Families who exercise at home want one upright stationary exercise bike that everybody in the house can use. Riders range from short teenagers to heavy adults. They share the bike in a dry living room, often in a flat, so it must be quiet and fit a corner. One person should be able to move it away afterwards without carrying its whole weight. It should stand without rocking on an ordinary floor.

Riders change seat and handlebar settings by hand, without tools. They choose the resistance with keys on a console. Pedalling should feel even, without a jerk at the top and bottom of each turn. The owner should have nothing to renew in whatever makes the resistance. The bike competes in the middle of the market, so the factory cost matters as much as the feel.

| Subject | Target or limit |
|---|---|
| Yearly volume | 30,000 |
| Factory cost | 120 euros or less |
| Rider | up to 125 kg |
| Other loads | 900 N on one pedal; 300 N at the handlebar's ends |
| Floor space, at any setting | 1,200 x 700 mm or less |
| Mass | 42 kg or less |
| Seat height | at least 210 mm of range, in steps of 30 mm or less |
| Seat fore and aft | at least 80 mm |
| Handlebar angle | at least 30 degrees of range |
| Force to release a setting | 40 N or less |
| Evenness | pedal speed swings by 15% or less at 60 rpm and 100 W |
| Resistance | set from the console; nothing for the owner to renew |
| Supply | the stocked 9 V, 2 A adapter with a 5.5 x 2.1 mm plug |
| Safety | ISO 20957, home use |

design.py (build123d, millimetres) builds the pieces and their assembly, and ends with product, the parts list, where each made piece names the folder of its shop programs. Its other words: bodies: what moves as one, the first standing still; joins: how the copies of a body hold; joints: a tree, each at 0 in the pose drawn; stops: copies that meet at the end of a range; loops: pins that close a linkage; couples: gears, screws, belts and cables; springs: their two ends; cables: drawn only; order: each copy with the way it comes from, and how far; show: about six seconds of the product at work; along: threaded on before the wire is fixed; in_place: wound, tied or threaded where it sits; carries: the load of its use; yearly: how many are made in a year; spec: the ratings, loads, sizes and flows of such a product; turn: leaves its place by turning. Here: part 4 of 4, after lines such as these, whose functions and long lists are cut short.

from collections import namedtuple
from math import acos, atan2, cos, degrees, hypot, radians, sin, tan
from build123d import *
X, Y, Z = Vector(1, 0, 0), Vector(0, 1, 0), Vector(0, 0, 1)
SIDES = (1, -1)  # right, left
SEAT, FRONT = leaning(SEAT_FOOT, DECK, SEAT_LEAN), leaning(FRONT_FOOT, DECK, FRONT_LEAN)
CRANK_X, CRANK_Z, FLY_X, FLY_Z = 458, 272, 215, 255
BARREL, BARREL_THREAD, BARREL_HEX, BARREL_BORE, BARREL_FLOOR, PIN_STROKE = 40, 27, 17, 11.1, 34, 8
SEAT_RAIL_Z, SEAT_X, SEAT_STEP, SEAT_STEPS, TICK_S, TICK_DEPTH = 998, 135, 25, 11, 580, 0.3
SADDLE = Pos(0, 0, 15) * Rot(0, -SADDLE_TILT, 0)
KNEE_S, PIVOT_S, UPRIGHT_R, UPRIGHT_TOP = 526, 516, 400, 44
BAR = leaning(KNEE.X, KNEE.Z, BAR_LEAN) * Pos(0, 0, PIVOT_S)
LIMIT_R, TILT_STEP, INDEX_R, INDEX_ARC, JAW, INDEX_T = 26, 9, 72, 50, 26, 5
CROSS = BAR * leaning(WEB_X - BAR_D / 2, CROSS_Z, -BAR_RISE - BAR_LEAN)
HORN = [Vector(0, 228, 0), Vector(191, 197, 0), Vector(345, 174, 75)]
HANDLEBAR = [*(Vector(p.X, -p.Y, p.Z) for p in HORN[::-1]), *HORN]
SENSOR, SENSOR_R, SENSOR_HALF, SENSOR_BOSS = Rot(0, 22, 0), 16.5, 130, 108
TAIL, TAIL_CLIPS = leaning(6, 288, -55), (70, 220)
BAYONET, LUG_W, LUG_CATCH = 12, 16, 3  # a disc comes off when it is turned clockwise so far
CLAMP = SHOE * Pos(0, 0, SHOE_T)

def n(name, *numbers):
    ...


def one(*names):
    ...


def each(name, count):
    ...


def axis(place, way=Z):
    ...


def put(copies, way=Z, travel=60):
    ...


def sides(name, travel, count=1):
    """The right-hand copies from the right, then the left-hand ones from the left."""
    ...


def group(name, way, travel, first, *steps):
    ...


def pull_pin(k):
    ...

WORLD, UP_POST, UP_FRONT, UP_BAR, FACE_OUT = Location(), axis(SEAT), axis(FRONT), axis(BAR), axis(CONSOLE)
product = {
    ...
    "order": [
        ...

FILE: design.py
        *group("flywheel", Z, 130, "Flywheel-1", put("Brake ring-1", Y, 45),
               put(one("Flywheel bearing outer", "Flywheel bearing inner"), -Y, 20), put("Bearing spacer-1", Y, 70),
               put(["Flywheel bearing outer-2", "Flywheel bearing inner-2"], Y, 20), put("Axle-1", Y, 100), *sides("Spacer", 20)),
        *sides("Axle nut", 15),
        {"put": one("Belt"), "in_place": "wound"},  # an endless belt: it is hung on the hub before the flywheel drops in, and turned onto the pulley here
        put("Right shield-1", -Y, 300),

        *group("left shield", Y, 300, "Left shield-1", put("Power socket-1", Y, 20), put("Socket nut-1", -Y, 20)),
        put(each("Shield screw", 4), Y, 70), *sides("Rail spring washer", 40, 2), *sides("Rail screw", 40, 2),
        *group("rear stabilizer", -X, 80, "Rear stabilizer-1", put(n("Crush tube", 1, 2), X, 80), put("Handle-1"), *sides("Level nut", 40), *sides("Rear cap", 70), put(each("Cap screw", 4), -Z, 15),
               put(each("Level screw", 2), Z, 70), put(each("Level knob", 2), Z, 20), put(each("Level foot", 2), -Z, 20)),
        put(n("Stabilizer screw", 1, 2), -X, 100),
        *group("front stabilizer", X, 80, "Front stabilizer-1", put(n("Crush tube", 3, 4), X, 80), *sides("Wheel pin", 60),
               *(step for k, s, hand in zip((1, 2), SIDES, ("Right", "Left")) for step in group(f"{hand} cap", -Y * s, 70, f"{hand} front cap-1", put(f"Wheel-{k}", X))),
               put(each("Front foot", 2), -Z, 20), put(each("Foot screw", 2), -Z, 25)),
        put(n("Stabilizer screw", 3, 4), X, 100),
        *group("upright", UP_FRONT, 200, "Upright-1", *group("spigot", -UP_FRONT, 80, "Spigot-1", put("Spigot nut-4", UP_FRONT, 100), put(n("Spigot nut", 1, 2), -UP_FRONT, 75), put("Spigot nut-3", -UP_FRONT, 60)),
               put("Pivot tube-1", Y), put("Index plate-1", -axis(BAR, X)), *sides("Pivot bush", 15),
               *group("handlebar", -axis(BAR, X), 100, "Pivot bracket-1", put("Pin nut-2", -axis(BAR, X)), put("Handlebar-1", -axis(BAR, X)), put("Console plate-1", FACE_OUT),
                      *({"put": one(f"{hand} grip"), "along": "Handlebar-1"} for hand in ("Right", "Left")),
                      put("Bar cap-1", axis(CROSS, (HANDLEBAR[0] - HANDLEBAR[1]).normalized()), 20), put("Bar cap-2", axis(CROSS, (HORN[2] - HORN[1]).normalized()), 20),
                      put(each("Pad", 2), axis(CROSS), 50), put(n("Bar screw", 1, 2, 3, 4), -axis(CROSS), 20), put("Grommet-1", axis(CROSS * SENSOR), 10),
                      *group("sensor", axis(CROSS * SENSOR), 40, "Sensor housing-1", put(each("Contact", 4), axis(CROSS * SENSOR), 10)), put(n("Bar screw", 5, 6), -axis(CROSS * SENSOR), 20)),
               put(each("Barrel bolt", 2), Y, 70), put(each("Barrel screw", 2), -Y, 20),
               *group("console", FACE_OUT, 60, "Console face-1", put(one("Lens", "Keypad", "Grille tape"), FACE_OUT, 25), put("Grille-1", FACE_OUT, 25),
                      *group("board", -FACE_OUT, 30, "Board-1", put("Display-1", FACE_OUT, 15)), put(each("Board screw", 6), -FACE_OUT, 15),
                      *group("console back", -FACE_OUT, 30, "Console back-1", put("Speaker-1", FACE_OUT, 25)), put(each("Case screw", 4), -FACE_OUT, 25)),
               put(each("Console screw", 4), -FACE_OUT, 15),
               {"put": one("Pivot cover"), "path": [-UP_BAR * (PIVOT_S + 93), -UP_FRONT * 600]}, *sides("Cover screw", 20), *pull_pin(2)),
        *sides("Upright screw", 20), put(n("Upright screw", 3, 4), axis(FRONT, X), 20),
        {**put("Front cover-1", UP_FRONT, 80), "along": "Upright-1"},  # it is slid up the upright from its foot before that is fitted, and comes down over the screws
        put("Rear cover-1", axis(TAIL), 30), *({"put": n("Sleeve", k), "path": [Y * s * 2, UP_POST * 190]} for k, s in enumerate(SIDES, 1)), put("Top cover-1", UP_POST, 110),
        *({**put(n("Disc", k), -Y * s, 30), "turn": {"at": [CRANK_X, 0, CRANK_Z], "axis": Y * s, "angle": BAYONET}} for k, s in enumerate(SIDES, 1)),
        *sides("Star", 30), *sides("Star screw", 15, 5),
        put("Right crank-1", -Y, 25), put("Left crank-1", Y, 25), *sides("Crank washer", 15), *sides("Crank lock washer", 15), *sides("Crank screw", 30), *sides("Crank cap", 10),
        *(step for k, s, hand in zip((1, 2), SIDES, ("Right", "Left")) for step in group(
            f"pedal {k}", -Y * s, 20, f"Pedal-{k}", put(f"Pedal weight-{k}", -Z, 25), put(f"Weight pin-{k}", -Y * s, 25),
            put(f"Inner bush-{k}", Y * s, 15), {"put": n("Outer bush", k), "path": [-Y * s * 10.2, -Z * 50]}, put(f"{hand} spindle-1", Y * s, 90), put(f"Pedal clip-{k}", -Z, 50),
            {"put": n("Strap", k), "in_place": "threaded"})),
        *group("seat post", UP_POST, 195, "Seat post-1", put("Seat rail-1"), put("Carriage-1", -X, 200), put("Clamp shoe-1", -X, 140),
               put(each("Stop screw", 2), Z, 15), put("Rail cap-1", -X, 15), put("Rail cap-2", X, 15),
               put("Seat plate-1"), put(each("Plate lock washer", 3), Z, 10), put(each("Plate screw", 3), Z, 20),
               *group("saddle", Z, 30, "Seat pan-1", put(each("Seat stud", 4), Z, 50), put("Cushion-1", axis(SADDLE), 30)),
               put(each("Seat nut", 4), -Z, 15), *group("seat knob", axis(CLAMP), 20, "Clamp screw-1", put("Seat knob-1", axis(CLAMP), 15))),
        *pull_pin(1),
    ],
    "show": [{"light": True, "seconds": 0.5},
             {"move": {"crank": 720, "pedal 1": -720, "pedal 2": -720, "motor": 180}, "seconds": 3, "steady": True},
             {"move": {"lock 1": 180, "pin 1": PIN_STROKE, "lock 2": 180, "pin 2": PIN_STROKE}, "seconds": 0.5},
             {"move": {"height": -6 * SEAT_STEP, "tilt": -TILT_STEP}, "seconds": 1.5},
             {"move": {"lock 1": 0, "pin 1": 0, "lock 2": 0, "pin 2": 0}, "seconds": 0.5}],
    "carries": [{"on": ["Cushion-1"], "newtons": 1230}],
    "spec": {"volts": 9, "watts": 4.5, "ip": 20, "size": [985, 625, 1460], "grams": 38000,
             "loads": [{"on": "Pedal-1", "newtons": 900}, {"on": "Handlebar-1", "newtons": 300}, {"joint": "crank", "newton_metres": 60}],
             "work": [{"drive": "crank", "by": "foot", "out": "flywheel", "travel": 2700, "newtons": 4400}]},
}
